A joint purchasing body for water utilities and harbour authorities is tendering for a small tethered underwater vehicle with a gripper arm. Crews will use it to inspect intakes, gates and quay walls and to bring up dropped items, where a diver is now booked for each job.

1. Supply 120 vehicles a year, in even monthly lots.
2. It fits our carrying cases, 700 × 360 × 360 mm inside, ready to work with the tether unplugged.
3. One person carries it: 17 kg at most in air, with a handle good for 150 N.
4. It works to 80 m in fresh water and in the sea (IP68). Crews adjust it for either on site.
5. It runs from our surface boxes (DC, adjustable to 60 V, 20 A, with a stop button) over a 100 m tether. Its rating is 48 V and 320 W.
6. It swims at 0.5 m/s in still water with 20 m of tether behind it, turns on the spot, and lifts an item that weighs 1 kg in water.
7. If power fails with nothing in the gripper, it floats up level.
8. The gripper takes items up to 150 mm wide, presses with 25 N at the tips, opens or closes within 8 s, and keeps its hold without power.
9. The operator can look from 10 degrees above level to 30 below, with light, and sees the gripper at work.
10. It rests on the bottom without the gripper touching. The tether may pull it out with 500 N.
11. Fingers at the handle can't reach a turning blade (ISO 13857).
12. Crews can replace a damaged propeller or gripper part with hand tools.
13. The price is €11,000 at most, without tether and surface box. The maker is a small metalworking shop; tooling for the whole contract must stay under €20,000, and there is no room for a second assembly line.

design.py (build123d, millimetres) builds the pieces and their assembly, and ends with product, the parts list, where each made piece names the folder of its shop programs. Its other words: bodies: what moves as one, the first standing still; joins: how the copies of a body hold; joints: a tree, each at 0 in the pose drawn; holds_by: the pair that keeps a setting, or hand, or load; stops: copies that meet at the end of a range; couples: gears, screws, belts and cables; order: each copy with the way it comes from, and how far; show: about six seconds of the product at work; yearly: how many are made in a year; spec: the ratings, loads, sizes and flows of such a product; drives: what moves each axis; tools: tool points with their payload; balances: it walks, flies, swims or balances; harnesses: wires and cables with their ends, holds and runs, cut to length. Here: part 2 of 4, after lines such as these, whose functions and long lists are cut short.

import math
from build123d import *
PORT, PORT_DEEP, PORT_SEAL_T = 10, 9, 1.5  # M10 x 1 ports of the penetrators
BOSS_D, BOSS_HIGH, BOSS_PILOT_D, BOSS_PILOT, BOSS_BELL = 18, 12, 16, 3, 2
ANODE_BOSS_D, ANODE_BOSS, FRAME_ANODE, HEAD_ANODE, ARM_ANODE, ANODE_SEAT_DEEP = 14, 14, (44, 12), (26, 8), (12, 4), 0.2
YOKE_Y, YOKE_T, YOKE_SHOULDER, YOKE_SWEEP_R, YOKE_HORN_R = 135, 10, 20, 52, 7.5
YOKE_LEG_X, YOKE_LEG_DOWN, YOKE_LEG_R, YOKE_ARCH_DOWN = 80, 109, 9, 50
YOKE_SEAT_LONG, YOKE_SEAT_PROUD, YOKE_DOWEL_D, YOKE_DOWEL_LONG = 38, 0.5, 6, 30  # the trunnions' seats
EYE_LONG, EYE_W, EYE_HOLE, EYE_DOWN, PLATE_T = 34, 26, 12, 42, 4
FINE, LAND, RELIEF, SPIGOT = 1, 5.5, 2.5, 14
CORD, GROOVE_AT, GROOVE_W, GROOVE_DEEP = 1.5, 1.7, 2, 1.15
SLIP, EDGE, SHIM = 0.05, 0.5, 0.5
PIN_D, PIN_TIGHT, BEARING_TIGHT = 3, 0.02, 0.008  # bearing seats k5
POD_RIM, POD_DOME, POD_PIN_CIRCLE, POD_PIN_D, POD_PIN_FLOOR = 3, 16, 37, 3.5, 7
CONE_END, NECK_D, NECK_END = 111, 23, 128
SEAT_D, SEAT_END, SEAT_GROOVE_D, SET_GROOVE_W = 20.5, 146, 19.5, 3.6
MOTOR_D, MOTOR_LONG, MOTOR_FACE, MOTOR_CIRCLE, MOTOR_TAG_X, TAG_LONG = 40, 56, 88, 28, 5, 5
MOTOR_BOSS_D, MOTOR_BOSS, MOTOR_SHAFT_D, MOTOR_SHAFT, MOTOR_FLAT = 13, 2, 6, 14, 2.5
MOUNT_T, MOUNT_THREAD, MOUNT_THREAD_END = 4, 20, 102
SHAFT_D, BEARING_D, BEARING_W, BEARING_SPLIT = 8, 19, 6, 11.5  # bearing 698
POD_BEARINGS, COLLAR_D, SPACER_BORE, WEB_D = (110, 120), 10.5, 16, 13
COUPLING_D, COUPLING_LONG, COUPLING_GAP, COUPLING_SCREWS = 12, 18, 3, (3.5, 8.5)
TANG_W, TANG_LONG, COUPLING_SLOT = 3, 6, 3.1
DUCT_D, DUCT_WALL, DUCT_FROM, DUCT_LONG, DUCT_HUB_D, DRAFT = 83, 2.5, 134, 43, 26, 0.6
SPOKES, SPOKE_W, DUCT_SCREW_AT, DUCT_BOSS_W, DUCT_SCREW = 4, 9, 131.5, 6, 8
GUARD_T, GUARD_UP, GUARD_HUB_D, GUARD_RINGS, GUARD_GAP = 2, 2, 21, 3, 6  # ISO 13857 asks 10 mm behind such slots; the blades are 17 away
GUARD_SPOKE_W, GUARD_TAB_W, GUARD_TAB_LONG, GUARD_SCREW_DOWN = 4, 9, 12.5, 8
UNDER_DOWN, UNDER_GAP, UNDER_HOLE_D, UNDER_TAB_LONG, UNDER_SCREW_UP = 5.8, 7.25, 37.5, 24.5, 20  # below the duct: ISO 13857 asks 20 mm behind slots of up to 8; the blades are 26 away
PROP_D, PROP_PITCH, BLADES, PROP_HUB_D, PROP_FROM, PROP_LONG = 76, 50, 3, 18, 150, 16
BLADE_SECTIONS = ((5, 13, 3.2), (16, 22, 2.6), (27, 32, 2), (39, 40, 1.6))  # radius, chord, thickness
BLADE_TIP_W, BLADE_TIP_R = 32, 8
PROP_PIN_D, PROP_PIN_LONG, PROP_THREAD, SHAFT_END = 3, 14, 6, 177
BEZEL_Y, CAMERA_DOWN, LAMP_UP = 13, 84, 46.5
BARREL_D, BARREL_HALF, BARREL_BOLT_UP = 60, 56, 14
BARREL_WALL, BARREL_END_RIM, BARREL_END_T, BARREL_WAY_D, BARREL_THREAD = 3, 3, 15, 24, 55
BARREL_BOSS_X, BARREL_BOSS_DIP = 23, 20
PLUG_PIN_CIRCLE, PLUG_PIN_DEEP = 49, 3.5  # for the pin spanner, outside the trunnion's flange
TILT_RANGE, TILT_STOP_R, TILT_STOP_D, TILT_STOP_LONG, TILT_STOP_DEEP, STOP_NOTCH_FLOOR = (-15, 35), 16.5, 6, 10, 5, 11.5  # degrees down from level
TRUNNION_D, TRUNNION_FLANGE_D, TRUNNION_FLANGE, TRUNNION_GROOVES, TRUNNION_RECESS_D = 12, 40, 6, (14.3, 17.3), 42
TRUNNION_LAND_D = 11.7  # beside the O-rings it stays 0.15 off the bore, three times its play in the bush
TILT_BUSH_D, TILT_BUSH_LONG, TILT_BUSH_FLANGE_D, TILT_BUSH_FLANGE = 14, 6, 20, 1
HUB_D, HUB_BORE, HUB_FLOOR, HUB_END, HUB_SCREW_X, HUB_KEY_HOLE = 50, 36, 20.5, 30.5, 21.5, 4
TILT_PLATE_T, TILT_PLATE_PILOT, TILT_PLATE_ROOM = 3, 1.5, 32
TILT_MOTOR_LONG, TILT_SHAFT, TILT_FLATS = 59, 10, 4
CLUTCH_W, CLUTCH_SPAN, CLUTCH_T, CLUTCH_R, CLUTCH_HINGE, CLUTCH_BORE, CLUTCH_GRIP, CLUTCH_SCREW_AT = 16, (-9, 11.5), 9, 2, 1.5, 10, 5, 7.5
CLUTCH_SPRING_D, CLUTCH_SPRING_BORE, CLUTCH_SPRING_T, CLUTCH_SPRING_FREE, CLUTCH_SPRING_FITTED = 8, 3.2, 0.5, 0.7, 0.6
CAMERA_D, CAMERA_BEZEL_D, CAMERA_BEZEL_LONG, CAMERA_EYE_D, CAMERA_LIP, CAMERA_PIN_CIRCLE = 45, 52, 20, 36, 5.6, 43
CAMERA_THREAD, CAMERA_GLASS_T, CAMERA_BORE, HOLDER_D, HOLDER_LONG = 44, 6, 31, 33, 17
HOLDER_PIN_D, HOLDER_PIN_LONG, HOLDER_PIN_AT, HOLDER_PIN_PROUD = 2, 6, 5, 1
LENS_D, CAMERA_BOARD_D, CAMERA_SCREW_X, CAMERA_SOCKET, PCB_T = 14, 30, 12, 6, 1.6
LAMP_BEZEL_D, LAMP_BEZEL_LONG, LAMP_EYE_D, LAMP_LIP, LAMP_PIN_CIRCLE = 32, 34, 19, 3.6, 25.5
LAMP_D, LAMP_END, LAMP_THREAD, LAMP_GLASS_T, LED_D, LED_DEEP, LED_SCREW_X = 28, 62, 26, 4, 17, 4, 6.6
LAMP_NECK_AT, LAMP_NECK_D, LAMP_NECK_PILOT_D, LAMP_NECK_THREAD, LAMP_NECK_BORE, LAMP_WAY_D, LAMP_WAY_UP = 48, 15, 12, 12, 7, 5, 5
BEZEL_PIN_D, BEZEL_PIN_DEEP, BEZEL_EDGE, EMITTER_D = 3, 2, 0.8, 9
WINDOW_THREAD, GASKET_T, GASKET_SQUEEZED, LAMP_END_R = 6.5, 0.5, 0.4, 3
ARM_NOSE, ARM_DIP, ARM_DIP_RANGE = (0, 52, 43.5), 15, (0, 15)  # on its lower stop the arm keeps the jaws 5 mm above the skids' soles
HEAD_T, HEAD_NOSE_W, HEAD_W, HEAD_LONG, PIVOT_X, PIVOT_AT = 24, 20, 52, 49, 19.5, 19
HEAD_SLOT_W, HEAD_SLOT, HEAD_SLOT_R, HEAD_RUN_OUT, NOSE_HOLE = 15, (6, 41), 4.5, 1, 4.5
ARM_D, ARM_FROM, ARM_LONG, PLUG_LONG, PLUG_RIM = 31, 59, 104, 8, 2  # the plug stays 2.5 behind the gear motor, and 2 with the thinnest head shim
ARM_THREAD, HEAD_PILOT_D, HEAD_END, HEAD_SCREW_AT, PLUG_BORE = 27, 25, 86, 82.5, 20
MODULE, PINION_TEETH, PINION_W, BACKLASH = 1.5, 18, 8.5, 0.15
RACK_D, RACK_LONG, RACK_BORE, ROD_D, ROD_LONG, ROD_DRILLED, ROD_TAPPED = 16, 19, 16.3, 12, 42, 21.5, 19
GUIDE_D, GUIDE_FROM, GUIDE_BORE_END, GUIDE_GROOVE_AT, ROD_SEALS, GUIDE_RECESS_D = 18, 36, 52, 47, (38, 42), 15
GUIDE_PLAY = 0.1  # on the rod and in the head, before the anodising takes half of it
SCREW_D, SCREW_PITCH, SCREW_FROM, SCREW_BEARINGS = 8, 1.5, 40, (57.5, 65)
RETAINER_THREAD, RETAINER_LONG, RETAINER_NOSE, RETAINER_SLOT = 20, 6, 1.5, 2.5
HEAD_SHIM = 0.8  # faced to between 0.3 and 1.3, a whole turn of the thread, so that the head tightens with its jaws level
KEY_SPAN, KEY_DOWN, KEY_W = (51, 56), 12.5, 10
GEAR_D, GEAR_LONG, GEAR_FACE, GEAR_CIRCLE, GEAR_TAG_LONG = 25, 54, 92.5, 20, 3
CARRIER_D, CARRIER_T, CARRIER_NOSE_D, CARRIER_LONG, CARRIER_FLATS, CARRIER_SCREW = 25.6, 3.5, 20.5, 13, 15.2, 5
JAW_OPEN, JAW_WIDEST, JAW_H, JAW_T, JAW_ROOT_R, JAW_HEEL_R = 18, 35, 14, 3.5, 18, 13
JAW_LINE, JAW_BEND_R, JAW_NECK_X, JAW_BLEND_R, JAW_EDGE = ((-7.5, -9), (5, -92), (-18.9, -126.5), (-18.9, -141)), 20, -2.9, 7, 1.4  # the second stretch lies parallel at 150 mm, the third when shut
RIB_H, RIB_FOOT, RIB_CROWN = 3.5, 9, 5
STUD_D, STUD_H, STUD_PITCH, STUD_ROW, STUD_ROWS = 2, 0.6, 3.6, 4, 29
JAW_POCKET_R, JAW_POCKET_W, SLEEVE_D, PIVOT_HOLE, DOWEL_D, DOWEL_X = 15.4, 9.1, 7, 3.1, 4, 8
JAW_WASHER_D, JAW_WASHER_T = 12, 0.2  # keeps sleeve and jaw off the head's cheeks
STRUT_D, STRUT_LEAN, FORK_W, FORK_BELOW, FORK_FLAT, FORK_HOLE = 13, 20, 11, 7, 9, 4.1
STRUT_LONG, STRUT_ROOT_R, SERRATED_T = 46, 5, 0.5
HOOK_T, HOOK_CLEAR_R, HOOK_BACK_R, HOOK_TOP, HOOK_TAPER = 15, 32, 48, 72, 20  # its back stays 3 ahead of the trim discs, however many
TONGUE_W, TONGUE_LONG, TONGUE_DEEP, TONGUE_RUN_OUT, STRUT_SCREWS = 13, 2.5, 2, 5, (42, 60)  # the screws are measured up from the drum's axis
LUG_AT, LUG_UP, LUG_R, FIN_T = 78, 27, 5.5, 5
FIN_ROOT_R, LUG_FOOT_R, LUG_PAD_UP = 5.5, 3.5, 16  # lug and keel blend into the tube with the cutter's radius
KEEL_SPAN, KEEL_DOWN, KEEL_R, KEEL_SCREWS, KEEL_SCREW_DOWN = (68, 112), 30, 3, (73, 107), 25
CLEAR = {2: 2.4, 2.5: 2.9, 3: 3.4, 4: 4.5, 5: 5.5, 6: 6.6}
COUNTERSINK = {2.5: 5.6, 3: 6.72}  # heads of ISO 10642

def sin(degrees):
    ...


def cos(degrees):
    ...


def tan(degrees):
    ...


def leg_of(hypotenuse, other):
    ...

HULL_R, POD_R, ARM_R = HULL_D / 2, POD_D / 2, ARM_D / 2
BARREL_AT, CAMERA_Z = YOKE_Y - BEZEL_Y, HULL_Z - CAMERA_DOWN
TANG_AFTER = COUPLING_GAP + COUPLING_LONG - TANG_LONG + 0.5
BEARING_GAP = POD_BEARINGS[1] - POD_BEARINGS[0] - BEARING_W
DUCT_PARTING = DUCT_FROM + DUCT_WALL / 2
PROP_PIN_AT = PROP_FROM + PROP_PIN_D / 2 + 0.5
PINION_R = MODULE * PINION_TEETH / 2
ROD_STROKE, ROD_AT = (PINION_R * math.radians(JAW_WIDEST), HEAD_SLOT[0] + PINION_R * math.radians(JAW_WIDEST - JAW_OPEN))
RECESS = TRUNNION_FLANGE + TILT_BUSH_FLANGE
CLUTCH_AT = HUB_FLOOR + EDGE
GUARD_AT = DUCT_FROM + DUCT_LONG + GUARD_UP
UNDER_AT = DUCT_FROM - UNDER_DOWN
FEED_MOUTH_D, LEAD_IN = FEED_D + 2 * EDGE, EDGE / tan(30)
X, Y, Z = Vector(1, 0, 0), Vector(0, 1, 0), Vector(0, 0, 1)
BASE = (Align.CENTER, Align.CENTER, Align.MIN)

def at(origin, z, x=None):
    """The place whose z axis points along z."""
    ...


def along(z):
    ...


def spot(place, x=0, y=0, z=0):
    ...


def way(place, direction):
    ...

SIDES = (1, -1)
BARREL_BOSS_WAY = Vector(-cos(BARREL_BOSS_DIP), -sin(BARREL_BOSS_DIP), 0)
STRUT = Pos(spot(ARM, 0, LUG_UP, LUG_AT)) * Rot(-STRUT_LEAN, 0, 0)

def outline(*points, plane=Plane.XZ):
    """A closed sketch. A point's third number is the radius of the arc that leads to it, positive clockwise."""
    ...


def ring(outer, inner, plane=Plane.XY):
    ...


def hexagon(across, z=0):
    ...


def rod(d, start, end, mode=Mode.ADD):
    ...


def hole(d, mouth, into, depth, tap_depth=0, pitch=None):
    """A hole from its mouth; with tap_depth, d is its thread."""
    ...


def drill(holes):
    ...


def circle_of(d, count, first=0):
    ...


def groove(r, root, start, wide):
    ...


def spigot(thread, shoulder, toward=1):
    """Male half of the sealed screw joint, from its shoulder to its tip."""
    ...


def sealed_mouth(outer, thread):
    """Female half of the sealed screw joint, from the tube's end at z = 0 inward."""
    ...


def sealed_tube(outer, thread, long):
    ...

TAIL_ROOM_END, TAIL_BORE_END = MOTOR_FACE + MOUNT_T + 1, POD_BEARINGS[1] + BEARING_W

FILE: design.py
def make_motor_mount():
    """Screws into the tail cone, clamps the bearings' outer rings and leads the stator's heat to the water."""
    r, nose, bore, thread_end, end = MOUNT_THREAD / 2, MOUNT_THREAD / 2 - 0.8, MOTOR_BOSS_D / 2, MOUNT_THREAD_END - MOTOR_FACE, POD_BEARINGS[0] - MOTOR_FACE
    with BuildPart() as mount:
        flange = [(bore + EDGE, 0), (MOTOR_D / 2, 0), (MOTOR_D / 2, MOUNT_T), (nose, MOUNT_T), (nose, MOUNT_T + RELIEF)]
        revolve(outline(*flange, (r, MOUNT_T + RELIEF), (r, thread_end - 0.8), (nose, thread_end), (nose, end), (bore, end), (bore, EDGE)), Axis.Z)
        with Locations(*[(0, s * MOTOR_CIRCLE / 2, MOUNT_T) for s in SIDES]):
            CounterSinkHole(CLEAR[3] / 2, COUNTERSINK[3] / 2, counter_sink_angle=90)
    return mount.part


COUPLING_HOLES = [hole(3, (COUPLING_D / 2, 0, z), -X, 6.5, 5) for z in COUPLING_SCREWS]


def coupling_section():
    r, bore = COUPLING_D / 2, MOTOR_SHAFT_D / 2
    return outline((bore, 0), (r - EDGE, 0), (r, EDGE), (r, COUPLING_LONG - EDGE), (r - EDGE, COUPLING_LONG), (bore, COUPLING_LONG))


def make_coupling():
    """Two set screws on the motor's flat; the slot drives the tang of the shaft and lets it float."""
    with BuildPart() as coupling:
        revolve(coupling_section(), Axis.Z)
        with Locations((0, 0, COUPLING_LONG)):
            Box(COUPLING_SLOT, COUPLING_D, 2 * TANG_LONG, mode=Mode.SUBTRACT)
        drill(COUPLING_HOLES)
    return coupling.part


def cut_tang(start):
    with Locations(*[(s * (TANG_W + SHAFT_D) / 2, 0, start) for s in SIDES]):
        Box(SHAFT_D, 2 * SHAFT_D, 2 * TANG_LONG, mode=Mode.SUBTRACT)


SHAFT_FROM, SHAFT_SHOULDER = MOTOR_FACE + TANG_AFTER, PROP_FROM + PROP_LONG - 2
SHAFT_HOLES = [hole(PROP_PIN_D - PIN_TIGHT, (SHAFT_D / 2, 0, PROP_PIN_AT), -X, SHAFT_D + 3)]


def shaft_section():
    """The bearing seats stand above the seal track, so the rings pass it freely."""
    r, seat, thread = SHAFT_D / 2, (SHAFT_D + BEARING_TIGHT) / 2, PROP_THREAD / 2
    collar = [*groove(seat, COLLAR_D / 2, POD_BEARINGS[0] + BEARING_W, BEARING_GAP), (seat, TAIL_BORE_END), (r, TAIL_BORE_END + 1)]
    relief = [(r, SHAFT_SHOULDER - 1.5), (r - EDGE, SHAFT_SHOULDER), (thread - 0.7, SHAFT_SHOULDER), (thread - 0.7, SHAFT_SHOULDER + RELIEF), (thread, SHAFT_SHOULDER + RELIEF)]
    return outline((0, SHAFT_FROM), (r - EDGE, SHAFT_FROM), (seat, SHAFT_FROM + EDGE), *collar, *relief, (thread, SHAFT_END - 0.7), (thread - 0.7, SHAFT_END), (0, SHAFT_END))


def make_propeller_shaft():
    with BuildPart() as shaft:
        revolve(shaft_section(), Axis.Z)
        cut_tang(SHAFT_FROM)
        drill(SHAFT_HOLES)
    return shaft.part


def make_bearing_spacer():
    with BuildPart() as spacer:
        extrude(ring(BEARING_D - 2 * SLIP, SPACER_BORE), BEARING_GAP)
    return spacer.part


DUCT_BOSS_X = SEAT_GROOVE_D / 2 + DUCT_SCREW - 1  # the screws' tips clamp before their heads seat
DUCT_HOLES = [hole(3, (s * DUCT_BOSS_X, 0, DUCT_SCREW_AT), X * -s, 11, 9) for s in SIDES]


def foil(middle, long, plane=Plane.XZ):
    """Section of the duct's ring and spokes: round at both edges, thickest at the mould's parting."""
    nose = DUCT_WALL / 2
    tail = nose - (long - DUCT_WALL) * tan(DRAFT)
    end = DUCT_FROM + long - tail
    front = [(middle - nose, DUCT_PARTING), (middle, DUCT_FROM, -nose), (middle + nose, DUCT_PARTING, -nose)]
    return outline(*front, (middle + tail, end), (middle, end + tail, -tail), (middle - tail, end, -tail), plane=plane)


def duct_bore():
    with BuildPart() as bore:
        with BuildSketch(Plane.XY.offset(NECK_END)):
            Circle(SEAT_D / 2 + 2 * SLIP)
        extrude(amount=SEAT_END - NECK_END, taper=-DRAFT)
    return bore.part


def duct_moulding():
    ring_r, bore = (DUCT_D - DUCT_WALL) / 2, duct_bore()
    with BuildPart() as duct:
        revolve(foil(ring_r, DUCT_LONG), Axis.Z)
        for x, y in circle_of(2, SPOKES, 45):
            extrude(foil(0, SPOKE_W, Plane((0, 0, 0), x_dir=(-y, x, 0), z_dir=(x, y, 0))), ring_r - 0.5, dir=(x, y, 0))
        for end in (SEAT_END, NECK_END):
            with BuildSketch(Plane.XY.offset(DUCT_PARTING)):
                Circle(DUCT_HUB_D / 2)
                if end == NECK_END:
                    Rectangle(2 * DUCT_BOSS_X, DUCT_BOSS_W)
            extrude(amount=end - DUCT_PARTING, taper=1)
        add(bore, mode=Mode.SUBTRACT)
    return duct.part


def make_duct():
    moulding = duct_moulding()
    with BuildPart() as duct:
        add(moulding)
        drill(DUCT_HOLES)
    return duct.part


GUARD_OUT = DUCT_D / 2 - (GUARD_AT - GUARD_TAB_LONG - DUCT_PARTING) * tan(DRAFT)  # the duct's radius where the guard's tabs end
GUARD_HOLES = [hole(PIVOT_HOLE, (x, y, GUARD_AT - GUARD_SCREW_DOWN), Vector(-x, -y).normalized(), 2 * DUCT_WALL) for x, y in circle_of(DUCT_D, SPOKES, 45)]
GUARD_TAB_HOLES = [hole(3, (x, y, -GUARD_SCREW_DOWN), Vector(-x, -y).normalized(), 3 * GUARD_T, 2 * GUARD_T) for x, y in circle_of(2 * (GUARD_OUT + GUARD_T), SPOKES)]
UNDER_HOLES = [hole(PIVOT_HOLE, (x, y, UNDER_AT + UNDER_SCREW_UP), Vector(-x, -y).normalized(), 2 * DUCT_WALL) for x, y in circle_of(DUCT_D, SPOKES, 45)]
UNDER_TAB_HOLES = [hole(3, (x, y, -UNDER_SCREW_UP), Vector(-x, -y).normalized(), 3 * GUARD_T, 2 * GUARD_T) for x, y in circle_of(DUCT_D + 2 * GUARD_T, SPOKES)]


def make_vertical_duct():
    """The side thrusters' moulding, drilled for the two guards."""
    duct = make_duct()
    with BuildPart() as drilled:
        add(duct)
        drill(GUARD_HOLES + UNDER_HOLES)
    return drilled.part


def guard_face(radii, reach):
    """Rings on four spokes, whose tabs go so far from the middle."""
    with BuildSketch() as face:
        for turn in (0, 90):
            Rectangle(2 * reach, GUARD_TAB_W, rotation=turn)
        for r in radii:
            Circle(r)
            Circle(r - GUARD_T, mode=Mode.SUBTRACT)
        Circle(GUARD_HUB_D / 2)
        for turn in (0, 90):
            Rectangle(2 * radii[0], GUARD_SPOKE_W, rotation=turn)
    return face.sketch


def slotted_guard(radii, r, tab_long, holes):
    """Its tabs lie against the duct's ring, so far from the middle."""
    t = GUARD_T
    tab = outline((r - t, 0), (r, -t, t), (r, -tab_long), (r + t, -tab_long), (r + t, -t), (r - t, t, -2 * t))
    with BuildPart() as guard:
        extrude(guard_face(radii, r - t), t)
        for k in range(SPOKES):
            extrude(tab.rotate(Axis.Z, 360 * k / SPOKES), GUARD_TAB_W / 2, both=True)
        drill(holes)
    return guard.part


def make_duct_guard():
    """Keeps the fingers at the handle out of the vertical propeller. Four screws, tight in its tabs, stand as pins in the duct's ring."""
    radii = [GUARD_HUB_D / 2 + k * (GUARD_GAP + GUARD_T) for k in range(GUARD_RINGS, 0, -1)]
    return slotted_guard(radii, GUARD_OUT, GUARD_TAB_LONG, GUARD_TAB_HOLES)


def make_underside_guard():
    """Closes the vertical duct from below, round the tail cone's neck; its long tabs take their screws past the duct's spokes."""
    radii = [DUCT_D / 2 - GUARD_T - EDGE - k * (UNDER_GAP + GUARD_T) for k in range(GUARD_RINGS)]
    whole = slotted_guard(radii, DUCT_D / 2, UNDER_TAB_LONG, UNDER_TAB_HOLES)
    with BuildPart() as guard:
        add(whole)
        rod(UNDER_HOLE_D, 0, GUARD_T, Mode.SUBTRACT)
    return guard.part


def blade():
    with BuildPart() as one:
        for radius, chord, thick in BLADE_SECTIONS:
            with BuildSketch(Plane((radius, 0, PROP_LONG / 2), x_dir=(0, 2 * math.pi * radius, PROP_PITCH), z_dir=X)):
                SlotOverall(chord, thick)
        loft()
        with BuildSketch() as plan:
            Circle(PROP_D / 2)
            Rectangle(2 * PROP_D, BLADE_TIP_W, mode=Mode.INTERSECT)
            fillet([corner for corner in plan.vertices() if abs(corner.Y) > 1], BLADE_TIP_R)
        extrude(amount=2 * PROP_LONG, both=True, mode=Mode.INTERSECT)
    return one.part


def make_right_propeller():
    one = blade()
    with BuildPart() as propeller:
        rod(PROP_HUB_D, 0, PROP_LONG)
        with PolarLocations(0, BLADES):
            add(one)
        rod(SHAFT_D + 0.2, 0, PROP_LONG, Mode.SUBTRACT)
        Box(PROP_PIN_LONG + 0.6, PROP_PIN_D + 0.2, PROP_PIN_AT - PROP_FROM + PROP_PIN_D / 2, align=BASE, mode=Mode.SUBTRACT)
    return propeller.part


def make_left_propeller():
    right = make_right_propeller()
    with BuildPart() as propeller:
        mirror(right, about=Plane.XZ)
    return propeller.part


# ---- Camera head
BARREL_TUBE_HALF = BARREL_HALF - BARREL_END_RIM
BARREL_HOLES = [hole(BARREL_WAY_D, (BARREL_D / 2, 0, 0), -X, 14), hole(BOSS_PILOT_D, BARREL_BOSS_WAY * BARREL_D / 2 - Z * BARREL_BOSS_X, -BARREL_BOSS_WAY, 10)]
BUSH_FLOOR = TRUNNION_FLANGE + TILT_BUSH_LONG + EDGE
TILT_STOP = circle_of(2 * TILT_STOP_R, 1, -sum(TILT_RANGE) / 2)[0]
BARREL_END_HOLES = [hole(TILT_STOP_D - PIN_TIGHT, (*TILT_STOP, -RECESS), -Z, TILT_STOP_DEEP + EDGE)]
BARREL_PLUG_HOLES = [*[hole(3, (s * HUB_SCREW_X, 0, -HUB_END), Z, 9, 7) for s in SIDES],
                     *[hole(POD_PIN_D, (x, y, 0), -Z, PLUG_PIN_DEEP) for x, y in circle_of(PLUG_PIN_CIRCLE, 4, 45)],
                     hole(HUB_KEY_HOLE, (HUB_D / 2, CLUTCH_SCREW_AT, -CLUTCH_AT - CLUTCH_T / 2), -X, HUB_D - HUB_BORE)]
TRUNNION_HOLES = [hole(5, (0, s * BARREL_BOLT_UP, 0), -Z, TRUNNION_FLANGE + 5, TRUNNION_FLANGE + 2) for s in SIDES]
TRUNNION_PILOT = hole(YOKE_DOWEL_D + PIN_TIGHT, (0, 0, 0), -Z, YOKE_DOWEL_LONG - YOKE_LEG_X + BARREL_HALF + 1.5)
TILT_PLATE_HOLES = [hole(CLEAR[3], (s * HUB_SCREW_X, 0, TILT_PLATE_T), -Z, 2 * TILT_PLATE_T) for s in SIDES]
TILT_MOTOR_HOLES = [hole(CLEAR[2.5], (0, s * GEAR_CIRCLE / 2, TILT_PLATE_T), -Z, 2 * TILT_PLATE_T) for s in SIDES]
CAMERA_HOLES = [hole(LAMP_NECK_PILOT_D, (0, CAMERA_D / 2, LAMP_NECK_AT), -Y, 12)]
CAMERA_FACE, LAMP_FACE = CAMERA_LIP + GASKET_SQUEEZED + CAMERA_GLASS_T, LAMP_LIP + GASKET_SQUEEZED + LAMP_GLASS_T
LED_FLOOR = LAMP_FACE + LED_DEEP
LAMP_SOCKET_DEEP = LAMP_D / 2 + LAMP_WAY_UP + LAMP_WAY_D / 2 + EDGE
LAMP_SEAT = 2  # the flat round the neck's socket, below the housing's skin
LAMP_HOLES = [hole(LAMP_WAY_D, (0, LAMP_WAY_UP, LED_FLOOR), Z, LAMP_NECK_AT - LED_FLOOR), *[hole(2, (s * LED_SCREW_X, 0, LED_FLOOR), Z, 7.5, 5.5) for s in SIDES]]
HOLDER_HOLES = [hole(2, (s * CAMERA_SCREW_X, 0, HOLDER_LONG), -Z, 7.5, 5.5) for s in SIDES]
HOLDER_PIN_HOLES = [hole(HOLDER_PIN_D - SLIP, (0, HOLDER_D / 2, HOLDER_PIN_AT), -Y, HOLDER_PIN_LONG - HOLDER_PIN_PROUD)]
KEYWAY_W, KEYWAY_TO, KEYWAY_DEEP = HOLDER_PIN_D + 2 * SLIP, HOLDER_D / 2 + HOLDER_PIN_PROUD + 0.6, HOLDER_PIN_AT + HOLDER_PIN_D


def barrel_section():
    mouth = [(radius, BARREL_TUBE_HALF - z) for radius, z in sealed_mouth(BARREL_D, BARREL_THREAD)]
    return outline(*mouth, (BARREL_D / 2 - BARREL_WALL, -BARREL_TUBE_HALF), (BARREL_D / 2, -BARREL_TUBE_HALF))


def make_head_barrel():
    """The tilting drum; it holds the tilt motor and turns on two trunnions."""
    with BuildPart() as barrel:
        revolve(barrel_section(), Axis.Z)
        drill(BARREL_HOLES)
    return barrel.part


def trunnion_seat():
    """An end of the drum, from its rim inward: the recess for the trunnion's flange and the seat of the bush."""
    r, recess, bush = BARREL_D / 2, TRUNNION_RECESS_D / 2, TILT_BUSH_D / 2
    return [(r, -BARREL_END_RIM), (r, -2 * EDGE), (r - 2 * EDGE, 0), (recess, 0), (recess, -RECESS), (bush + EDGE, -RECESS), (bush, -RECESS - EDGE), (bush, -BUSH_FLOOR)]


def barrel_end_section():
    r = BARREL_D / 2 - BARREL_WALL - 0.15
    return outline((0, -BARREL_END_T), (r - 2 * EDGE, -BARREL_END_T), (r, 2 * EDGE - BARREL_END_T), (r, -BARREL_END_RIM), *trunnion_seat(), (0, -BUSH_FLOOR))


def make_barrel_end():
    with BuildPart() as end:
        revolve(barrel_end_section(), Axis.Z)
        drill(BARREL_END_HOLES)
    return end.part


def barrel_plug_section():
    bore, hub, room = TRUNNION_D / 2, HUB_D / 2, HUB_BORE / 2
    lead_in = [(bore + EDGE, -BUSH_FLOOR), (bore, -BUSH_FLOOR - EDGE / tan(20))]
    inside = [*lead_in, (bore, -HUB_FLOOR), (room, -HUB_FLOOR), (room, EDGE - HUB_END), (room + EDGE, -HUB_END), (hub, -HUB_END), (hub, -BARREL_END_RIM - SPIGOT)]
    return outline(*reversed(spigot(BARREL_THREAD, -BARREL_END_RIM, -1)), *trunnion_seat(), *inside)


def make_barrel_plug():
    """Screws into the drum at 15 N m, with the tilt motor on its hub; only the drive trunnion's two O-rings touch its bore. The clutch is set through the hub's wall."""
    with BuildPart() as plug:
        revolve(barrel_plug_section(), Axis.Z)
        drill(BARREL_PLUG_HOLES)
    return plug.part


IDLE_LONG, DRIVE_LONG = TRUNNION_FLANGE + TILT_BUSH_LONG, CLUTCH_AT + CLUTCH_GRIP - 0.2
SHAFT_ROOM = hole(MOTOR_SHAFT_D + EDGE, (0, 0, -DRIVE_LONG), Z, DRIVE_LONG + TILT_SHAFT + 1 - HUB_END - TILT_PLATE_T)


def trunnion_section(*tip):
    """Flange and journal, then the points of its tip."""
    r, flange = (TRUNNION_D - SLIP) / 2, TRUNNION_FLANGE_D / 2
    return outline((0, 0), (flange, 0), (flange, -TRUNNION_FLANGE), (r, -TRUNNION_FLANGE), (r, 0.3 - IDLE_LONG), (TRUNNION_LAND_D / 2, -IDLE_LONG), *tip)


def idle_section():
    return trunnion_section((0, -IDLE_LONG))


def drive_section():
    land, seat = TRUNNION_LAND_D / 2, (CLUTCH_BORE - PIN_TIGHT) / 2
    seals = [point for start in TRUNNION_GROOVES for point in groove(land, TRUNNION_D / 2 - GROOVE_DEEP, -start, -GROOVE_W)]
    return trunnion_section(*seals, (land, EDGE - CLUTCH_AT), (land - 0.3, -CLUTCH_AT), (seat, -CLUTCH_AT), (seat, 0.3 - DRIVE_LONG), (seat - 0.3, -DRIVE_LONG), (0, -DRIVE_LONG))


def stop_notch():
    """The room that the stop pin sweeps, open to the flange's rim."""
    spread = tan((TILT_RANGE[1] - TILT_RANGE[0]) / 2)
    near, far = STOP_NOTCH_FLOOR + TILT_STOP_D / 2, TRUNNION_FLANGE_D / 2
    with BuildSketch() as notch:
        Polygon((near, -near * spread), (far, -far * spread), (far, far * spread), (near, near * spread), align=None)
        offset(amount=TILT_STOP_D / 2)
    return notch.sketch


def make_idle_trunnion():
    """The drum's stop pin meets the flanks of its notch squarely: 50 N at the bezel is 370 N and 55 MPa in the pin."""
    with BuildPart() as trunnion:
        revolve(idle_section(), Axis.Z)
        extrude(stop_notch(), -TRUNNION_FLANGE, mode=Mode.SUBTRACT)
        drill([*TRUNNION_HOLES, TRUNNION_PILOT])
    return trunnion.part


def make_drive_trunnion():
    """Through the clutch on its end it holds the tilt motor's shaft still, so the motor's case turns the drum."""
    with BuildPart() as trunnion:
        revolve(drive_section(), Axis.Z)
        drill([*TRUNNION_HOLES, TRUNNION_PILOT, SHAFT_ROOM])
    return trunnion.part


CLUTCH_SLIT = TILT_FLATS + SLIP
CLUTCH_HOLES = [hole(CLUTCH_SPRING_BORE, (CLUTCH_W / 2, CLUTCH_SCREW_AT, -CLUTCH_T / 2), -X, CLUTCH_W / 2),
                hole(3, (-CLUTCH_W / 2, CLUTCH_SCREW_AT, -CLUTCH_T / 2), X, CLUTCH_W / 2 + 1, CLUTCH_W / 2)]


def clutch_outline():
    with BuildSketch() as sketch, Locations((0, sum(CLUTCH_SPAN) / 2)):
        RectangleRounded(CLUTCH_W, CLUTCH_SPAN[1] - CLUTCH_SPAN[0], CLUTCH_R)
    return sketch.sketch


def make_tilt_clutch():
    """A slit collar. The slit takes the flats of the motor's shaft; disc springs (480 N) close the greased bore on the trunnion.
    It is set to slip at 1.1 N m, the gearbox's peak, so a knock on the camera only swings the head to its stop."""
    with BuildPart() as clutch:
        extrude(clutch_outline(), -CLUTCH_T)
        rod(CLUTCH_BORE, -CLUTCH_GRIP, 0, Mode.SUBTRACT)
        with BuildSketch(), Locations((0, CLUTCH_SPAN[1])):
            SlotOverall(2 * (CLUTCH_SPAN[1] - CLUTCH_SPAN[0] - CLUTCH_HINGE), CLUTCH_SLIT, rotation=90)
        extrude(amount=-CLUTCH_T, mode=Mode.SUBTRACT)
        drill(CLUTCH_HOLES)
    return clutch.part


def tilt_plate_section():
    pilot, room, bore, top = (HUB_BORE - SLIP) / 2, TILT_PLATE_ROOM / 2, MOTOR_BOSS_D / 2, TILT_PLATE_T + TILT_PLATE_PILOT
    return outline((bore, EDGE), (bore + EDGE, 0), (HUB_D / 2, 0), (HUB_D / 2, TILT_PLATE_T), (pilot, TILT_PLATE_T), (pilot, top), (room, top), (room, TILT_PLATE_T), (bore, TILT_PLATE_T))


def make_tilt_plate():
    with BuildPart() as plate:
        revolve(tilt_plate_section(), Axis.Z)
        drill(TILT_PLATE_HOLES)
        with Locations(*[each["at"] for each in TILT_MOTOR_HOLES]):
            CounterSinkHole(CLEAR[2.5] / 2, COUNTERSINK[2.5] / 2, counter_sink_angle=90)
    return plate.part


def window_seat(thread, face):
    """A housing's front: the lip that the glass lands on, the O-ring's step round it, the bezel's thread and its relief."""
    r, step, end = thread / 2, face + GROOVE_DEEP, face + WINDOW_THREAD
    return [(r - 3, face), (r - 3, step), (r - 0.7, step), (r, step + 0.7), (r, end), (r - 0.8, end), (r - 0.8, end + 2)]


def camera_section():
    shoulder, seat, end = CAMERA_FACE + WINDOW_THREAD + 2, CAMERA_FACE + HOLDER_LONG, math.ceil(BARREL_AT - leg_of(BARREL_D, CAMERA_D) / 2)
    inside = [(CAMERA_BORE / 2, end), (CAMERA_BORE / 2, seat), (HOLDER_D / 2, seat), (HOLDER_D / 2, CAMERA_FACE + 0.3), (HOLDER_D / 2 + 0.3, CAMERA_FACE)]
    return outline(*window_seat(CAMERA_THREAD, CAMERA_FACE), (CAMERA_D / 2, shoulder), (CAMERA_D / 2, end), *inside)


def keyway():
    """Takes the holder's pin, which keeps the picture level."""
    with BuildSketch(Plane.XY.offset(CAMERA_FACE)) as sketch:
        RectangleRounded(KEYWAY_W, KEYWAY_TO, 0.8, align=(Align.CENTER, Align.MIN))
    return sketch.sketch


def make_camera_housing():
    with BuildPart() as housing:
        revolve(camera_section(), Axis.Z)
        with Locations((0, 0, BARREL_AT)):
            Cylinder(BARREL_D / 2, 2 * CAMERA_D, rotation=(0, -90, 0), mode=Mode.SUBTRACT)
        drill(CAMERA_HOLES)
        extrude(keyway(), KEYWAY_DEEP, mode=Mode.SUBTRACT)
    return housing.part


def bezel(outer, long, eye, lip, face, thread, pin_circle, skirt=0):
    with BuildPart() as part:
        extrude(ring(outer, eye), long)
        chamfer(part.edges().group_by(Axis.Z)[0], BEZEL_EDGE)
        rod(thread - 1.8, lip, long, Mode.SUBTRACT)
        rod(thread - FINE, face - 2, long, Mode.SUBTRACT)
        rod(thread, face, long, Mode.SUBTRACT)
        if skirt:
            rod(skirt, face + WINDOW_THREAD + 1, long, Mode.SUBTRACT)
        drill(hole(BEZEL_PIN_D, (x, y, 0), Z, BEZEL_PIN_DEEP) for x, y in circle_of(pin_circle, 4, 45))  # for the pin spanner
    return part.part


def make_camera_bezel():
    return bezel(CAMERA_BEZEL_D, CAMERA_BEZEL_LONG, CAMERA_EYE_D, CAMERA_LIP, CAMERA_FACE, CAMERA_THREAD, CAMERA_PIN_CIRCLE)


def make_lamp_bezel():
    return bezel(LAMP_BEZEL_D, LAMP_BEZEL_LONG, LAMP_EYE_D, LAMP_LIP, LAMP_FACE, LAMP_THREAD, LAMP_PIN_CIRCLE, LAMP_D + 0.4)


def make_camera_holder():
    """An O-ring between its rim and the window presses it on its seat."""
    r, lens = HOLDER_D / 2 - SLIP, LENS_D / 2 + 0.25
    with BuildPart() as holder:
        revolve(outline((r - 2, GROOVE_DEEP), (r, GROOVE_DEEP), (r, HOLDER_LONG - EDGE), (r - EDGE, HOLDER_LONG), (lens, HOLDER_LONG), (lens, 4)), Axis.Z)
        drill(HOLDER_HOLES + HOLDER_PIN_HOLES)
    return holder.part


def lamp_section():
    r, pocket = LAMP_D / 2, LED_D / 2 + 0.25
    body = [(r, LAMP_FACE + WINDOW_THREAD + 2), (r, LAMP_END - LAMP_END_R), (r - LAMP_END_R, LAMP_END, -LAMP_END_R), (0, LAMP_END)]
    return outline(*window_seat(LAMP_THREAD, LAMP_FACE), *body, (0, LED_FLOOR), (pocket, LED_FLOOR), (pocket, LAMP_FACE))


def make_lamp_housing():
    """Screws onto its neck with high-strength thread locker, aimed along the camera in a jig."""
    mouth, land = Vector(0, LAMP_SEAT - LAMP_D / 2, LAMP_NECK_AT), LAMP_NECK_THREAD + 1
    with BuildPart() as housing:
        revolve(lamp_section(), Axis.Z)
        drill([hole(LAMP_NECK_D + 1, mouth, -Y, LAMP_SEAT), hole(land, mouth, Y, LAND + 0.5), hole(LAMP_NECK_THREAD, mouth, Y, LAMP_SOCKET_DEEP - LAMP_SEAT, SPIGOT + 2, FINE)])
        with Locations(at(mouth, Y)):
            Cone(land / 2 + EDGE, land / 2, LEAD_IN, align=BASE, mode=Mode.SUBTRACT)
        drill(LAMP_HOLES)
    return housing.part


LAMP_NECK_HIGH = LAMP_UP - (CAMERA_D + LAMP_D) / 2 + LAMP_SEAT


def make_lamp_neck():
    """Welded to the camera housing in the open, before the lamp goes on."""
    r, pilot, bore, top = LAMP_NECK_D / 2, LAMP_NECK_PILOT_D / 2 - SLIP, LAMP_NECK_BORE / 2, LAMP_NECK_HIGH + SPIGOT
    with BuildPart() as neck:
        foot = [(bore, -BOSS_PILOT), (pilot - EDGE, -BOSS_PILOT), (pilot, EDGE - BOSS_PILOT), (pilot, 0), (r, 0)]
        revolve(outline(*foot, (r, LAMP_NECK_HIGH), *spigot(LAMP_NECK_THREAD, LAMP_NECK_HIGH), (bore, top)), Axis.Z)
    return neck.part

STRUT_HOLES = [hole(FORK_HOLE, (FORK_W / 2, 0, 0), -X, FORK_W + 3)]
FORK_SLOT = FIN_T + 2 * SERRATED_T + SLIP
HOOK, TONGUE_FACE = STRUT.inverse() * at((0, YOKE_Y, CAMERA_Z), X, Y), YOKE_T / 2 - TONGUE_DEEP  # the drum's axis as the strut sees it: x aft, y up
TONGUE_HOLES = [hole(6, spot(HOOK, TONGUE_FACE, up), way(HOOK, X), 17, 14) for up in STRUT_SCREWS]


def about_drum(aft, up, *arc):
    _, y, z = spot(HOOK, aft, up)
    return (y, z, *arc)


def strut_outline(stock=0, plane=Plane.YZ):
    """The bar from which rod and fork are milled, and the hook round the back of the drum. stock: on the tongue's face."""
    r, back, face, half, (y, z) = HOOK_CLEAR_R, HOOK_BACK_R, TONGUE_FACE - stock, HOOK_T / 2, about_drum(0, 0)
    tip = [(-FORK_BELOW, 0), (0, -FORK_BELOW, -FORK_BELOW), (FORK_BELOW, 0, -FORK_BELOW)]
    bar = [(0, z - leg_of(r, y), r), (-half, STRUT_LONG), (-half, 0), *tip, (half, 0), (STRUT_D / 2 + STRUT_ROOT_R, STRUT_LONG), (y + leg_of(back, z - STRUT_LONG), STRUT_LONG)]
    hook = [(back * cos(HOOK_TAPER), back * sin(HOOK_TAPER), -back), (back / cos(HOOK_TAPER) - HOOK_TOP * tan(HOOK_TAPER), HOOK_TOP), (face, HOOK_TOP), (face, leg_of(r, face)), (r, 0, r)]
    return outline(*bar, *[about_drum(*point) for point in hook], plane=plane)


def make_arm_strut():
    """One unwelded piece, screwed into the yoke's groove, so that it keeps its temper and can be changed. The rod yields at 59 N m: 490 N head-on at the jaws' tips,
    or twice the vehicle's weight from below. From the side the thin fork and lug give first, at about 85 N.
    The fork's bolt is at the origin; the slot's floor is the arm's stop both ways. Tongue and clamped faces are left bare."""
    r, root = STRUT_D / 2, STRUT_D / 2 + STRUT_ROOT_R
    with BuildPart() as strut:
        extrude(strut_outline(), HOOK_T / 2, both=True)
        round_rod = outline((r, -FORK_BELOW), (r, STRUT_LONG - STRUT_ROOT_R), (root, STRUT_LONG, STRUT_ROOT_R), (2 * root, STRUT_LONG), (2 * root, -FORK_BELOW))
        revolve(round_rod, Axis.Z, mode=Mode.SUBTRACT)
        with Locations((0, 0, -FORK_BELOW)):
            Box(FORK_SLOT, STRUT_D, FORK_BELOW + LUG_R + SLIP, align=BASE, mode=Mode.SUBTRACT)
            with GridLocations(FORK_W + STRUT_D, 0, 2, 1):
                Box(STRUT_D, STRUT_D, FORK_BELOW + FORK_FLAT, align=BASE, mode=Mode.SUBTRACT)
        with Locations(*[HOOK * Pos(TONGUE_FACE, HOOK_TOP, s * (TONGUE_W - SLIP + HOOK_T) / 2) for s in SIDES]):
            Box(2 * TONGUE_LONG, 2 * HOOK_TOP, HOOK_T, mode=Mode.SUBTRACT)
        drill(STRUT_HOLES + TONGUE_HOLES)
    return strut.part


# ---- Gripper
FIN_FROM, FIN_TO, LUG_EYE = (z - ARM_FROM for z in (*KEEL_SPAN, LUG_AT))
FIN_SIDE = Plane((0, 0, 0), x_dir=Z, z_dir=-X)
KEEL_HOLES = [(z - ARM_FROM, -KEEL_SCREW_DOWN) for z in KEEL_SCREWS]


def arm_section(top):
    """The tube with its two fins, seen from the end, up to this height."""
    with BuildSketch(Plane.XY.offset(FIN_FROM)) as section:
        Circle(ARM_R)
        Rectangle(FIN_T, 4 * KEEL_DOWN)
        fillet([corner for corner in section.vertices() if 1 < abs(corner.Y) < ARM_R], FIN_ROOT_R)
        with Locations((0, -KEEL_DOWN)):
            Rectangle(2 * ARM_D, KEEL_DOWN + top, align=(Align.CENTER, Align.MIN), mode=Mode.INTERSECT)
    return section.sketch


def lug_side():
    """The two flats beside the lug's crown meet the fork's floor."""
    level, steep = (STRUT_LEAN + dip for dip in ARM_DIP_RANGE)
    foot, blend = LUG_PAD_UP - LUG_UP, LUG_FOOT_R * tan(steep / 2)
    heel = (LUG_R - foot * cos(steep)) / sin(steep)
    front = [(-LUG_R - LUG_FOOT_R, foot), (-LUG_R, foot + LUG_FOOT_R, -LUG_FOOT_R)]
    crown = [(-LUG_R, LUG_R * (1 + sin(level)) / cos(level)), (LUG_R * sin(level), LUG_R * cos(level)), (LUG_R * sin(steep), LUG_R * cos(steep), LUG_R)]
    back = [(heel - blend * cos(steep), foot + blend * sin(steep)), (heel + blend, foot, -LUG_FOOT_R)]
    return outline(*[(LUG_EYE + z, LUG_UP + y, *arc) for z, y, *arc in front + crown + back], plane=FIN_SIDE)


def make_arm_body():
    """Tube, lug and keel in one, so that no weld softens the lug or warps the threads."""
    with BuildPart() as body:
        extrude(arm_section(LUG_PAD_UP), FIN_TO - FIN_FROM, dir=Z)
        fillet(body.edges().filter_by(Axis.X).group_by(Axis.Y)[0], KEEL_R)
        rod(ARM_THREAD + 2, 0, ARM_LONG, Mode.SUBTRACT)
        revolve(sealed_tube(ARM_D, ARM_THREAD, ARM_LONG), Axis.Z)
        extrude(lug_side(), FIN_T / 2, both=True)
        drill([hole(FORK_HOLE, (FIN_T / 2, LUG_UP, LUG_EYE), -X, FIN_T)])
        drill(hole(CLEAR[3], (FIN_T / 2, y, z), -X, FIN_T) for z, y in KEEL_HOLES)
        drill(hole(ARM_ANODE[0] + 1, (FIN_T / 2 - ANODE_SEAT_DEEP, y, z), X, FIN_T) for z, y in KEEL_HOLES)  # bare seats of the anodes
    return body.part


HEAD_SIDE = [(HEAD_NOSE_W / 2, 0), (HEAD_W / 2, PIVOT_AT), (ARM_R + 0.7, HEAD_LONG)]
HEAD_SET_HOLES = [hole(3, (s * HEAD_PILOT_D / 2, 0, HEAD_SCREW_AT), X * -s, 7, 5) for s in SIDES]
RETAINER_AT = SCREW_BEARINGS[1] + BEARING_W
RETAINER_THREAD_END = RETAINER_AT + RETAINER_LONG + 1


def head_section():
    """The gripper head's round faces: neck and spigot outside; bores of carrier, retainer, bearings, rod guide and rack inside."""
    r, floor, shoulder = HEAD_W / 2 + 3, HEAD_SLOT[0], ARM_FROM - HEAD_SHIM
    carrier, retainer, seat, guide, rack, nose = (d / 2 for d in (CARRIER_NOSE_D, RETAINER_THREAD, BEARING_D, GUIDE_D, RACK_BORE, NOSE_HOLE))
    (land, _), *joint = spigot(ARM_THREAD, ARM_FROM)
    outside = [(r, 0), (r, HEAD_LONG), (ARM_R, HEAD_LONG), (ARM_R, shoulder), (land, shoulder), *joint, (HEAD_PILOT_D / 2, ARM_FROM + SPIGOT), (HEAD_PILOT_D / 2, HEAD_END)]
    rear = [(carrier + EDGE, HEAD_END), (carrier, HEAD_END - EDGE), (carrier, RETAINER_THREAD_END), (retainer, RETAINER_THREAD_END), (retainer, RETAINER_AT), (seat, RETAINER_AT)]
    guide_seat = [(seat, GUIDE_BORE_END + 2), (guide, GUIDE_BORE_END), (guide, GUIDE_FROM), (rack, GUIDE_FROM)]
    return outline(*outside, *rear, *guide_seat, (rack, floor), (nose, floor), (nose, 2 * EDGE), (nose + 2 * EDGE, 0))


def key_slot():
    """Under the head's neck, in line with the key on the keel's port side."""
    with BuildSketch(Plane.XZ.offset(KEY_DOWN - EDGE / 2)) as slot, Locations((-(FIN_T + PLATE_T) / 2, HEAD_LONG)):
        RectangleRounded(PLATE_T + 2 * SLIP, 2 * (KEY_SPAN[1] + 1.5 - HEAD_LONG), 1.6)
    return slot.sketch


def make_gripper_head():
    with BuildPart() as head:
        extrude(outline(*HEAD_SIDE, *[(-x, z) for x, z in reversed(HEAD_SIDE)]), HEAD_T / 2, both=True)
        extrude(head.faces().sort_by(Axis.Z)[-1], HEAD_RUN_OUT)
        rod(HEAD_W, HEAD_LONG + HEAD_RUN_OUT, HEAD_END)
        revolve(head_section(), Axis.Z, mode=Mode.INTERSECT)
        with BuildSketch(Plane.YZ), Locations((0, sum(HEAD_SLOT) / 2)):
            RectangleRounded(HEAD_SLOT_W, HEAD_SLOT[1] - HEAD_SLOT[0], HEAD_SLOT_R)
        extrude(amount=HEAD_W, both=True, mode=Mode.SUBTRACT)
        with GridLocations(HEAD_NOSE_W + HEAD_W, 0, 2, 1):
            Box(HEAD_W, HEAD_SLOT_W, PIVOT_AT, align=BASE, mode=Mode.SUBTRACT)
        drill(hole(PIVOT_HOLE, (s * PIVOT_X, HEAD_T / 2, PIVOT_AT), -Y, HEAD_T / 2) for s in SIDES)
        drill(hole(3, (s * PIVOT_X, 0, PIVOT_AT), -Y, HEAD_T, HEAD_T) for s in SIDES)
        drill(HEAD_SET_HOLES)
        extrude(key_slot(), PLATE_T, mode=Mode.SUBTRACT)
    return head.part


def make_head_shim():
    with BuildPart() as shim:
        extrude(ring(ARM_D, ARM_THREAD + 1.2), HEAD_SHIM)
    return shim.part


KEY_HOLES = [hole(PIVOT_HOLE, (z, -KEEL_SCREW_DOWN, PLATE_T), -Z, PLATE_T + 3) for z in KEEL_SCREWS]


def make_head_key():
    """Screwed along the keel; its tooth stands in the head's neck, so the head can't turn."""
    front, rear = KEY_SPAN
    top, end = KEY_W - KEEL_DOWN, KEEL_SPAN[1]
    with BuildPart() as key:
        tooth = [(rear + 3, top), (rear, top + 3), (rear, -KEY_DOWN), (front, -KEY_DOWN), (front, top - 3), (front + 7, -KEEL_DOWN)]
        extrude(outline((end, top), *tooth, (end - KEEL_R, -KEEL_DOWN), (end, KEEL_R - KEEL_DOWN, -KEEL_R), plane=Plane.XY), PLATE_T, dir=Z)
        drill(KEY_HOLES)
    return key.part


PLUG_HOLES = [hole(PORT, (0, 0, PLUG_LONG), -Z, PLUG_LONG + 8, PLUG_LONG + 5, FINE)]


def make_arm_plug():
    with BuildPart() as plug:
        cone = [(ARM_R - EDGE, 0), (ARM_R, EDGE), (ARM_R, PLUG_RIM), (BOSS_D / 2, PLUG_LONG), (0, PLUG_LONG)]
        revolve(outline(*reversed(spigot(ARM_THREAD, 0, -1)), *cone, (0, -PLUG_RIM), (PLUG_BORE / 2, -PLUG_RIM), (PLUG_BORE / 2, -SPIGOT)), Axis.Z)
        drill(PLUG_HOLES)
    return plug.part


CARRIER_HOLES = [hole(PIVOT_HOLE, (s * HEAD_PILOT_D / 2, 0, GEAR_FACE - HEAD_SCREW_AT), X * -s, CARRIER_SCREW + 3) for s in SIDES]


def make_gear_carrier():
    """Carries the gear motor on z = 0. Two set screws, set flush with the head, stand in its sides as pins and take only the motor's torque; its flats clear the motor's screws."""
    r, bore = (CARRIER_NOSE_D - SLIP) / 2, MOTOR_BOSS_D / 2
    with BuildPart() as carrier:
        flange = [(bore, EDGE), (bore + EDGE, 0), (CARRIER_D / 2, 0), (CARRIER_D / 2, CARRIER_T), (r, CARRIER_T)]
        revolve(outline(*flange, (r, CARRIER_LONG - EDGE), (r - EDGE, CARRIER_LONG), (bore, CARRIER_LONG)), Axis.Z)
        with Locations(*[(0, s * (CARRIER_FLATS + CARRIER_D) / 2, CARRIER_T) for s in SIDES]):
            Box(CARRIER_D, CARRIER_D, CARRIER_LONG, align=BASE, mode=Mode.SUBTRACT)
        drill(hole(CLEAR[2.5], (0, s * GEAR_CIRCLE / 2, 0), Z, CARRIER_T) for s in SIDES)
        drill(CARRIER_HOLES)
    return carrier.part


def retainer_section():
    r, nose, bore = RETAINER_THREAD / 2, RETAINER_THREAD / 2 - 0.8, GUIDE_RECESS_D / 2
    return outline((bore, 0), (nose, 0), (nose, RETAINER_NOSE - 0.8), (r, RETAINER_NOSE), (r, RETAINER_LONG), (bore, RETAINER_LONG))


def make_bearing_retainer():
    """Clamps the bearings' outer rings, the ring between them and the rod guide against the head's shoulder."""
    with BuildPart() as retainer:
        revolve(retainer_section(), Axis.Z)
        with Locations((0, 0, RETAINER_LONG)):
            Box(RETAINER_SLOT, RETAINER_THREAD + 2, 2 * RETAINER_NOSE, mode=Mode.SUBTRACT)
    return retainer.part


SCREW_END, SCREW_THREAD_END, SCREW_COLLAR = GEAR_FACE - TANG_AFTER, SCREW_BEARINGS[0] - RELIEF, SCREW_BEARINGS[1] - SCREW_BEARINGS[0] - BEARING_W


def screw_section():
    r, seat, root = SCREW_D / 2, (SHAFT_D + BEARING_TIGHT) / 2, SCREW_D / 2 - 1
    threaded = [(root, SCREW_FROM), (r, SCREW_FROM + 1), (r, SCREW_THREAD_END), (root, SCREW_THREAD_END), (root, SCREW_BEARINGS[0]), (r, SCREW_BEARINGS[0]), (seat, SCREW_BEARINGS[0] + EDGE)]
    collar = groove(seat, COLLAR_D / 2, SCREW_BEARINGS[0] + BEARING_W, SCREW_COLLAR)
    return outline((0, SCREW_FROM), *threaded, *collar, (seat, SCREW_END - EDGE), (r - EDGE, SCREW_END), (0, SCREW_END))


def make_lead_screw():
    """Runs in grease behind the rod's seals; its collar lies between the two bearings."""
    with BuildPart() as screw:
        revolve(screw_section(), Axis.Z)
        cut_tang(SCREW_END)
    return screw.part


RACK_X = PIVOT_X - PINION_R
RACK_GAPS = [PIVOT_AT - HEAD_SLOT[0] - ROD_STROKE + k * math.pi * MODULE for k in range(-1, 4)]


def rod_section():
    r, rack, bore = (ROD_D - GUIDE_PLAY) / 2, RACK_D / 2, (SCREW_D - SCREW_PITCH) / 2
    nut = [(SCREW_D / 2, ROD_LONG), (SCREW_D / 2, ROD_LONG - ROD_TAPPED), (bore, ROD_LONG - ROD_TAPPED), (bore, ROD_LONG - ROD_DRILLED), (0, ROD_LONG - ROD_DRILLED)]
    return outline((0, 0), (rack - 2 * EDGE, 0), (rack, 2 * EDGE), (rack, RACK_LONG), (r, RACK_LONG), (r, ROD_LONG - 1.5), (r - EDGE, ROD_LONG), *nut)


def make_push_rod():
    """A rack on each side of its head, and the lead screw's nut in its tail. Drawn aft, it shuts the jaws."""
    root, deep = RACK_X - 1.25 * MODULE, 3 * MODULE
    low = math.pi * MODULE / 4 - 1.25 * MODULE * tan(20)
    high = low + deep * tan(20)
    with BuildPart() as push_rod:
        revolve(rod_section(), Axis.Z)
        Box(2 * (RACK_X + MODULE), RACK_D + 2, 3 * ROD_LONG, mode=Mode.INTERSECT)
        for s in SIDES:
            for z in RACK_GAPS:
                extrude(outline((s * root, z - low), (s * (root + deep), z - high), (s * (root + deep), z + high), (s * root, z + low)), RACK_D, both=True, mode=Mode.SUBTRACT)
    return push_rod.part


def guide_section():
    r, bore, end = (GUIDE_D - GUIDE_PLAY) / 2, ROD_D / 2, SCREW_BEARINGS[0]
    outside = [(r - 0.3, GUIDE_FROM), (r, GUIDE_FROM + 0.3), *groove(r, GUIDE_D / 2 - GROOVE_DEEP, GUIDE_GROOVE_AT, GROOVE_W), (r, end)]
    seals = [point for start in reversed(ROD_SEALS) for point in groove(bore, bore + GROOVE_DEEP, start + GROOVE_W, -GROOVE_W)]
    return outline(*outside, (GUIDE_RECESS_D / 2, end), (bore, end - 1.5), *seals, (bore, GUIDE_FROM + 0.3), (bore + 0.3, GUIDE_FROM))


def make_rod_guide():
    """Guides the push rod and seals it with two O-rings, greased between them. It is of the head's own alloy, so their wet crevice holds no galvanic pair."""
    with BuildPart() as guide:
        revolve(guide_section(), Axis.Z)
    return guide.part


def pinion_section():
    """Involute teeth of 20 degrees, the first on +x."""
    base, root, tip = PINION_R * cos(20), PINION_R - 1.25 * MODULE, PINION_R + MODULE

    def flank(r, tooth, side):
        roll = math.acos(min(base / r, 1))
        half = math.pi / (2 * PINION_TEETH) - BACKLASH / (2 * PINION_R) + tan(20) - math.radians(20) - math.tan(roll) + roll
        angle = 2 * math.pi * tooth / PINION_TEETH + side * half
        return r * math.cos(angle), r * math.sin(angle)

    with BuildSketch() as sketch:
        with BuildLine():
            for k in range(PINION_TEETH):
                for side in SIDES:
                    Line(flank(root, k, side), flank(base, k, side))
                    ThreePointArc(flank(base, k, side), flank(PINION_R, k, side), flank(tip, k, side))
                Line(flank(tip, k, -1), flank(tip, k, 1))
                Line(flank(root, k, 1), flank(root, k + 1, -1))
        make_face()
    return sketch.sketch


PINION_HOLES = [hole(DOWEL_D - PIN_TIGHT, (-DOWEL_X, 0, PINION_W), -Z, PINION_W + 3)]


def make_jaw_pinion():
    """The dowel lies under the tooth that points at the rack when the jaw is shut."""
    with BuildPart() as pinion:
        extrude(pinion_section(), PINION_W, dir=Z)
        Hole(SLEEVE_D / 2)
        drill(PINION_HOLES)
    return pinion.part


def jaw_line():
    """The middle of the gripping face, from root to tip."""
    with BuildLine() as line:
        FilletPolyline(*JAW_LINE, radius=JAW_BEND_R)
    return line.wire()


def jaw_section():
    """The blade with its rounded rib, at the root."""
    heading = Vector(JAW_LINE[1]) - Vector(JAW_LINE[0])
    half = [(0, -JAW_H / 2), (JAW_T, -JAW_H / 2), (JAW_T, -RIB_FOOT / 2), (JAW_T + RIB_H, -RIB_CROWN / 2)]
    with BuildSketch(Plane(JAW_LINE[0], x_dir=Z.cross(heading), z_dir=heading)) as section:
        Polygon(*half, *[(out, -up) for out, up in reversed(half)], align=None)
        _, back, crown = section.vertices().group_by(Axis.X)
        fillet(back + crown, JAW_EDGE)
    return section.sketch


def jaw_root():
    """The round root and its blend into the blade; behind the pivot it steps in to clear the head."""
    with BuildSketch() as root:
        Circle(JAW_ROOT_R)
        with Locations((JAW_NECK_X, 0)):
            Rectangle(2 * JAW_ROOT_R, 2 * JAW_ROOT_R, align=Align.MAX)
        fillet(root.vertices().sort_by_distance((JAW_NECK_X, -JAW_ROOT_R, 0))[0], JAW_BLEND_R)
        inside = JAW_NECK_X - 2
        Polygon((0, 0), (0, 40), (-60, 40), (-60, -40), (0, -40), (0, -JAW_ROOT_R - 6), (inside, -JAW_ROOT_R - 6), (inside, 0), align=None, mode=Mode.SUBTRACT)
        Circle(JAW_HEEL_R)
    return root.sketch


def stud_places():
    line, places = jaw_line(), []
    for row in range(STUD_ROWS):
        u = 1 - (row + 0.5) * STUD_ROW / line.length
        count = 4 - row % 2
        places += [at(line @ u + Z * (k - (count - 1) / 2) * STUD_PITCH, (line % u).cross(Z), Z) * along(-0.1) for k in range(count)]
    return places


def jaw_casting():
    """Drawn shut, about its pivot; +x is outward."""
    tip_x, tip_y = JAW_LINE[-1]
    line, studs = jaw_line(), stud_places()
    with BuildPart() as jaw:
        extrude(jaw_root(), JAW_H / 2, both=True)
        fillet([rim for rim in jaw.edges().filter_by(GeomType.CIRCLE) if round(rim.radius) != JAW_HEEL_R], 1)
        sweep(jaw_section(), line)
        extrude(outline((tip_x + JAW_T - 0.5, tip_y), (tip_x + 10, tip_y), (tip_x + 10, tip_y + 12), plane=Plane.XY), JAW_H, both=True, mode=Mode.SUBTRACT)  # the rib runs out at the tip
        with BuildSketch(), Locations((-JAW_POCKET_R, 0)):
            SlotCenterToCenter(2 * JAW_POCKET_R, 2 * JAW_POCKET_R)
        extrude(amount=JAW_POCKET_W / 2, both=True, mode=Mode.SUBTRACT)
        with Locations(*studs):
            Cone(STUD_D / 2 + 0.1, STUD_D / 2 - STUD_H, STUD_H + 0.1, align=BASE)
    return jaw.part


JAW_HOLES = [hole(SLEEVE_D, (0, 0, JAW_H / 2), -Z, JAW_H + 4), hole(DOWEL_D - PIN_TIGHT, (-DOWEL_X, 0, JAW_H / 2), -Z, JAW_H + 3)]


def make_jaw():
    casting = jaw_casting()
    with BuildPart() as jaw:
        add(casting)
        drill(JAW_HOLES)
    return jaw.part


SLEEVE_LONG = HEAD_SLOT_W - 2 * JAW_WASHER_T - SLIP


def make_pivot_sleeve():
    with BuildPart() as sleeve:
        rod(SLEEVE_D - SLIP, -SLEEVE_LONG / 2, SLEEVE_LONG / 2)
        chamfer(sleeve.edges().filter_by(GeomType.CIRCLE), 0.3)
        Hole(PIVOT_HOLE / 2)
    return sleeve.part


# ---- Standard parts
CAP_HEADS = {2: (3.8, 1.5), 2.5: (4.5, 2), 3: (5.5, 2.5), 4: (7, 3), 5: (8.5, 4), 6: (10, 5)}  # head, key
NUTS = {3: (5.5, 2.4, 4), 4: (7, 3.2, 5), 6: (10, 5.2, 7)}  # across flats, height, height with nylon ring


def cap_screw(d, long):
    head, key = CAP_HEADS[d]
    with BuildPart() as screw:
        rod(head, 0, d)
        rod(d, -long, 0)
        ends = screw.edges().sort_by(Axis.Z)
        chamfer([ends[0], ends[-1]], d / 10)
        extrude(hexagon(key, d), -0.55 * d, mode=Mode.SUBTRACT)
    return screw.part


def set_screw(long):
    with BuildPart() as screw:
        rod(3, -long, 0)
        chamfer(screw.edges().sort_by(Axis.Z)[0], 0.36)
        extrude(hexagon(1.5), -1.5, mode=Mode.SUBTRACT)
    return screw.part


def countersunk_screw(d, long, key):
    head = COUNTERSINK[d]
    with BuildPart() as screw:
        revolve(outline((0, 0), (head / 2, 0), (d / 2, (d - head) / 2), (d / 2, -long), (0, -long)), Axis.Z)
        extrude(hexagon(key), -0.44 * d, mode=Mode.SUBTRACT)
    return screw.part


def button_screw(long):
    with BuildPart() as screw:
        revolve(outline((0, 1.65), (1.3, 1.65), (2.85, 0.25, 3), (2.85, 0), (1.5, 0), (1.5, -long), (0, -long)), Axis.Z)
        extrude(hexagon(2, 1.65), -1.1, mode=Mode.SUBTRACT)
    return screw.part


def pull_dowel():
    """Its outer end is tapped M4, to draw it."""
    with BuildPart() as dowel:
        rod(YOKE_DOWEL_D, -YOKE_DOWEL_LONG, 0)
        chamfer(dowel.edges().filter_by(GeomType.CIRCLE), EDGE)
        drill([hole(4, (0, 0, 0), -Z, 10, 6)])
    return dowel.part


def disc_spring():
    """Drawn as fitted, standing on its outer rim."""
    outer, inner, top = CLUTCH_SPRING_D / 2, CLUTCH_SPRING_BORE / 2, CLUTCH_SPRING_FITTED
    with BuildPart() as spring:
        revolve(outline((outer, 0), (outer, CLUTCH_SPRING_T), (inner, top), (inner, top - CLUTCH_SPRING_T)), Axis.Z)
    return spring.part


def hexagon_bolt():
    with BuildPart() as bolt:
        extrude(hexagon(8), 3.5)
        rod(5, -30, 0)
    return bolt.part


def lock_nut(d):
    across, high, over_ring = NUTS[d]
    with BuildPart() as part:
        extrude(hexagon(across), high)
        with Locations((0, 0, high)):
            Cone(0.47 * across, 0.4 * across, over_ring - high, align=BASE)
        Hole(d / 2)
    return part.part


def washer(outer, inner, thick):
    with BuildPart() as part:
        extrude(ring(outer, inner), thick)
    return part.part


def round_part(d, long):
    with BuildPart() as part:
        rod(d, 0, long)
        chamfer(part.edges().filter_by(GeomType.CIRCLE), 0.3)
    return part.part
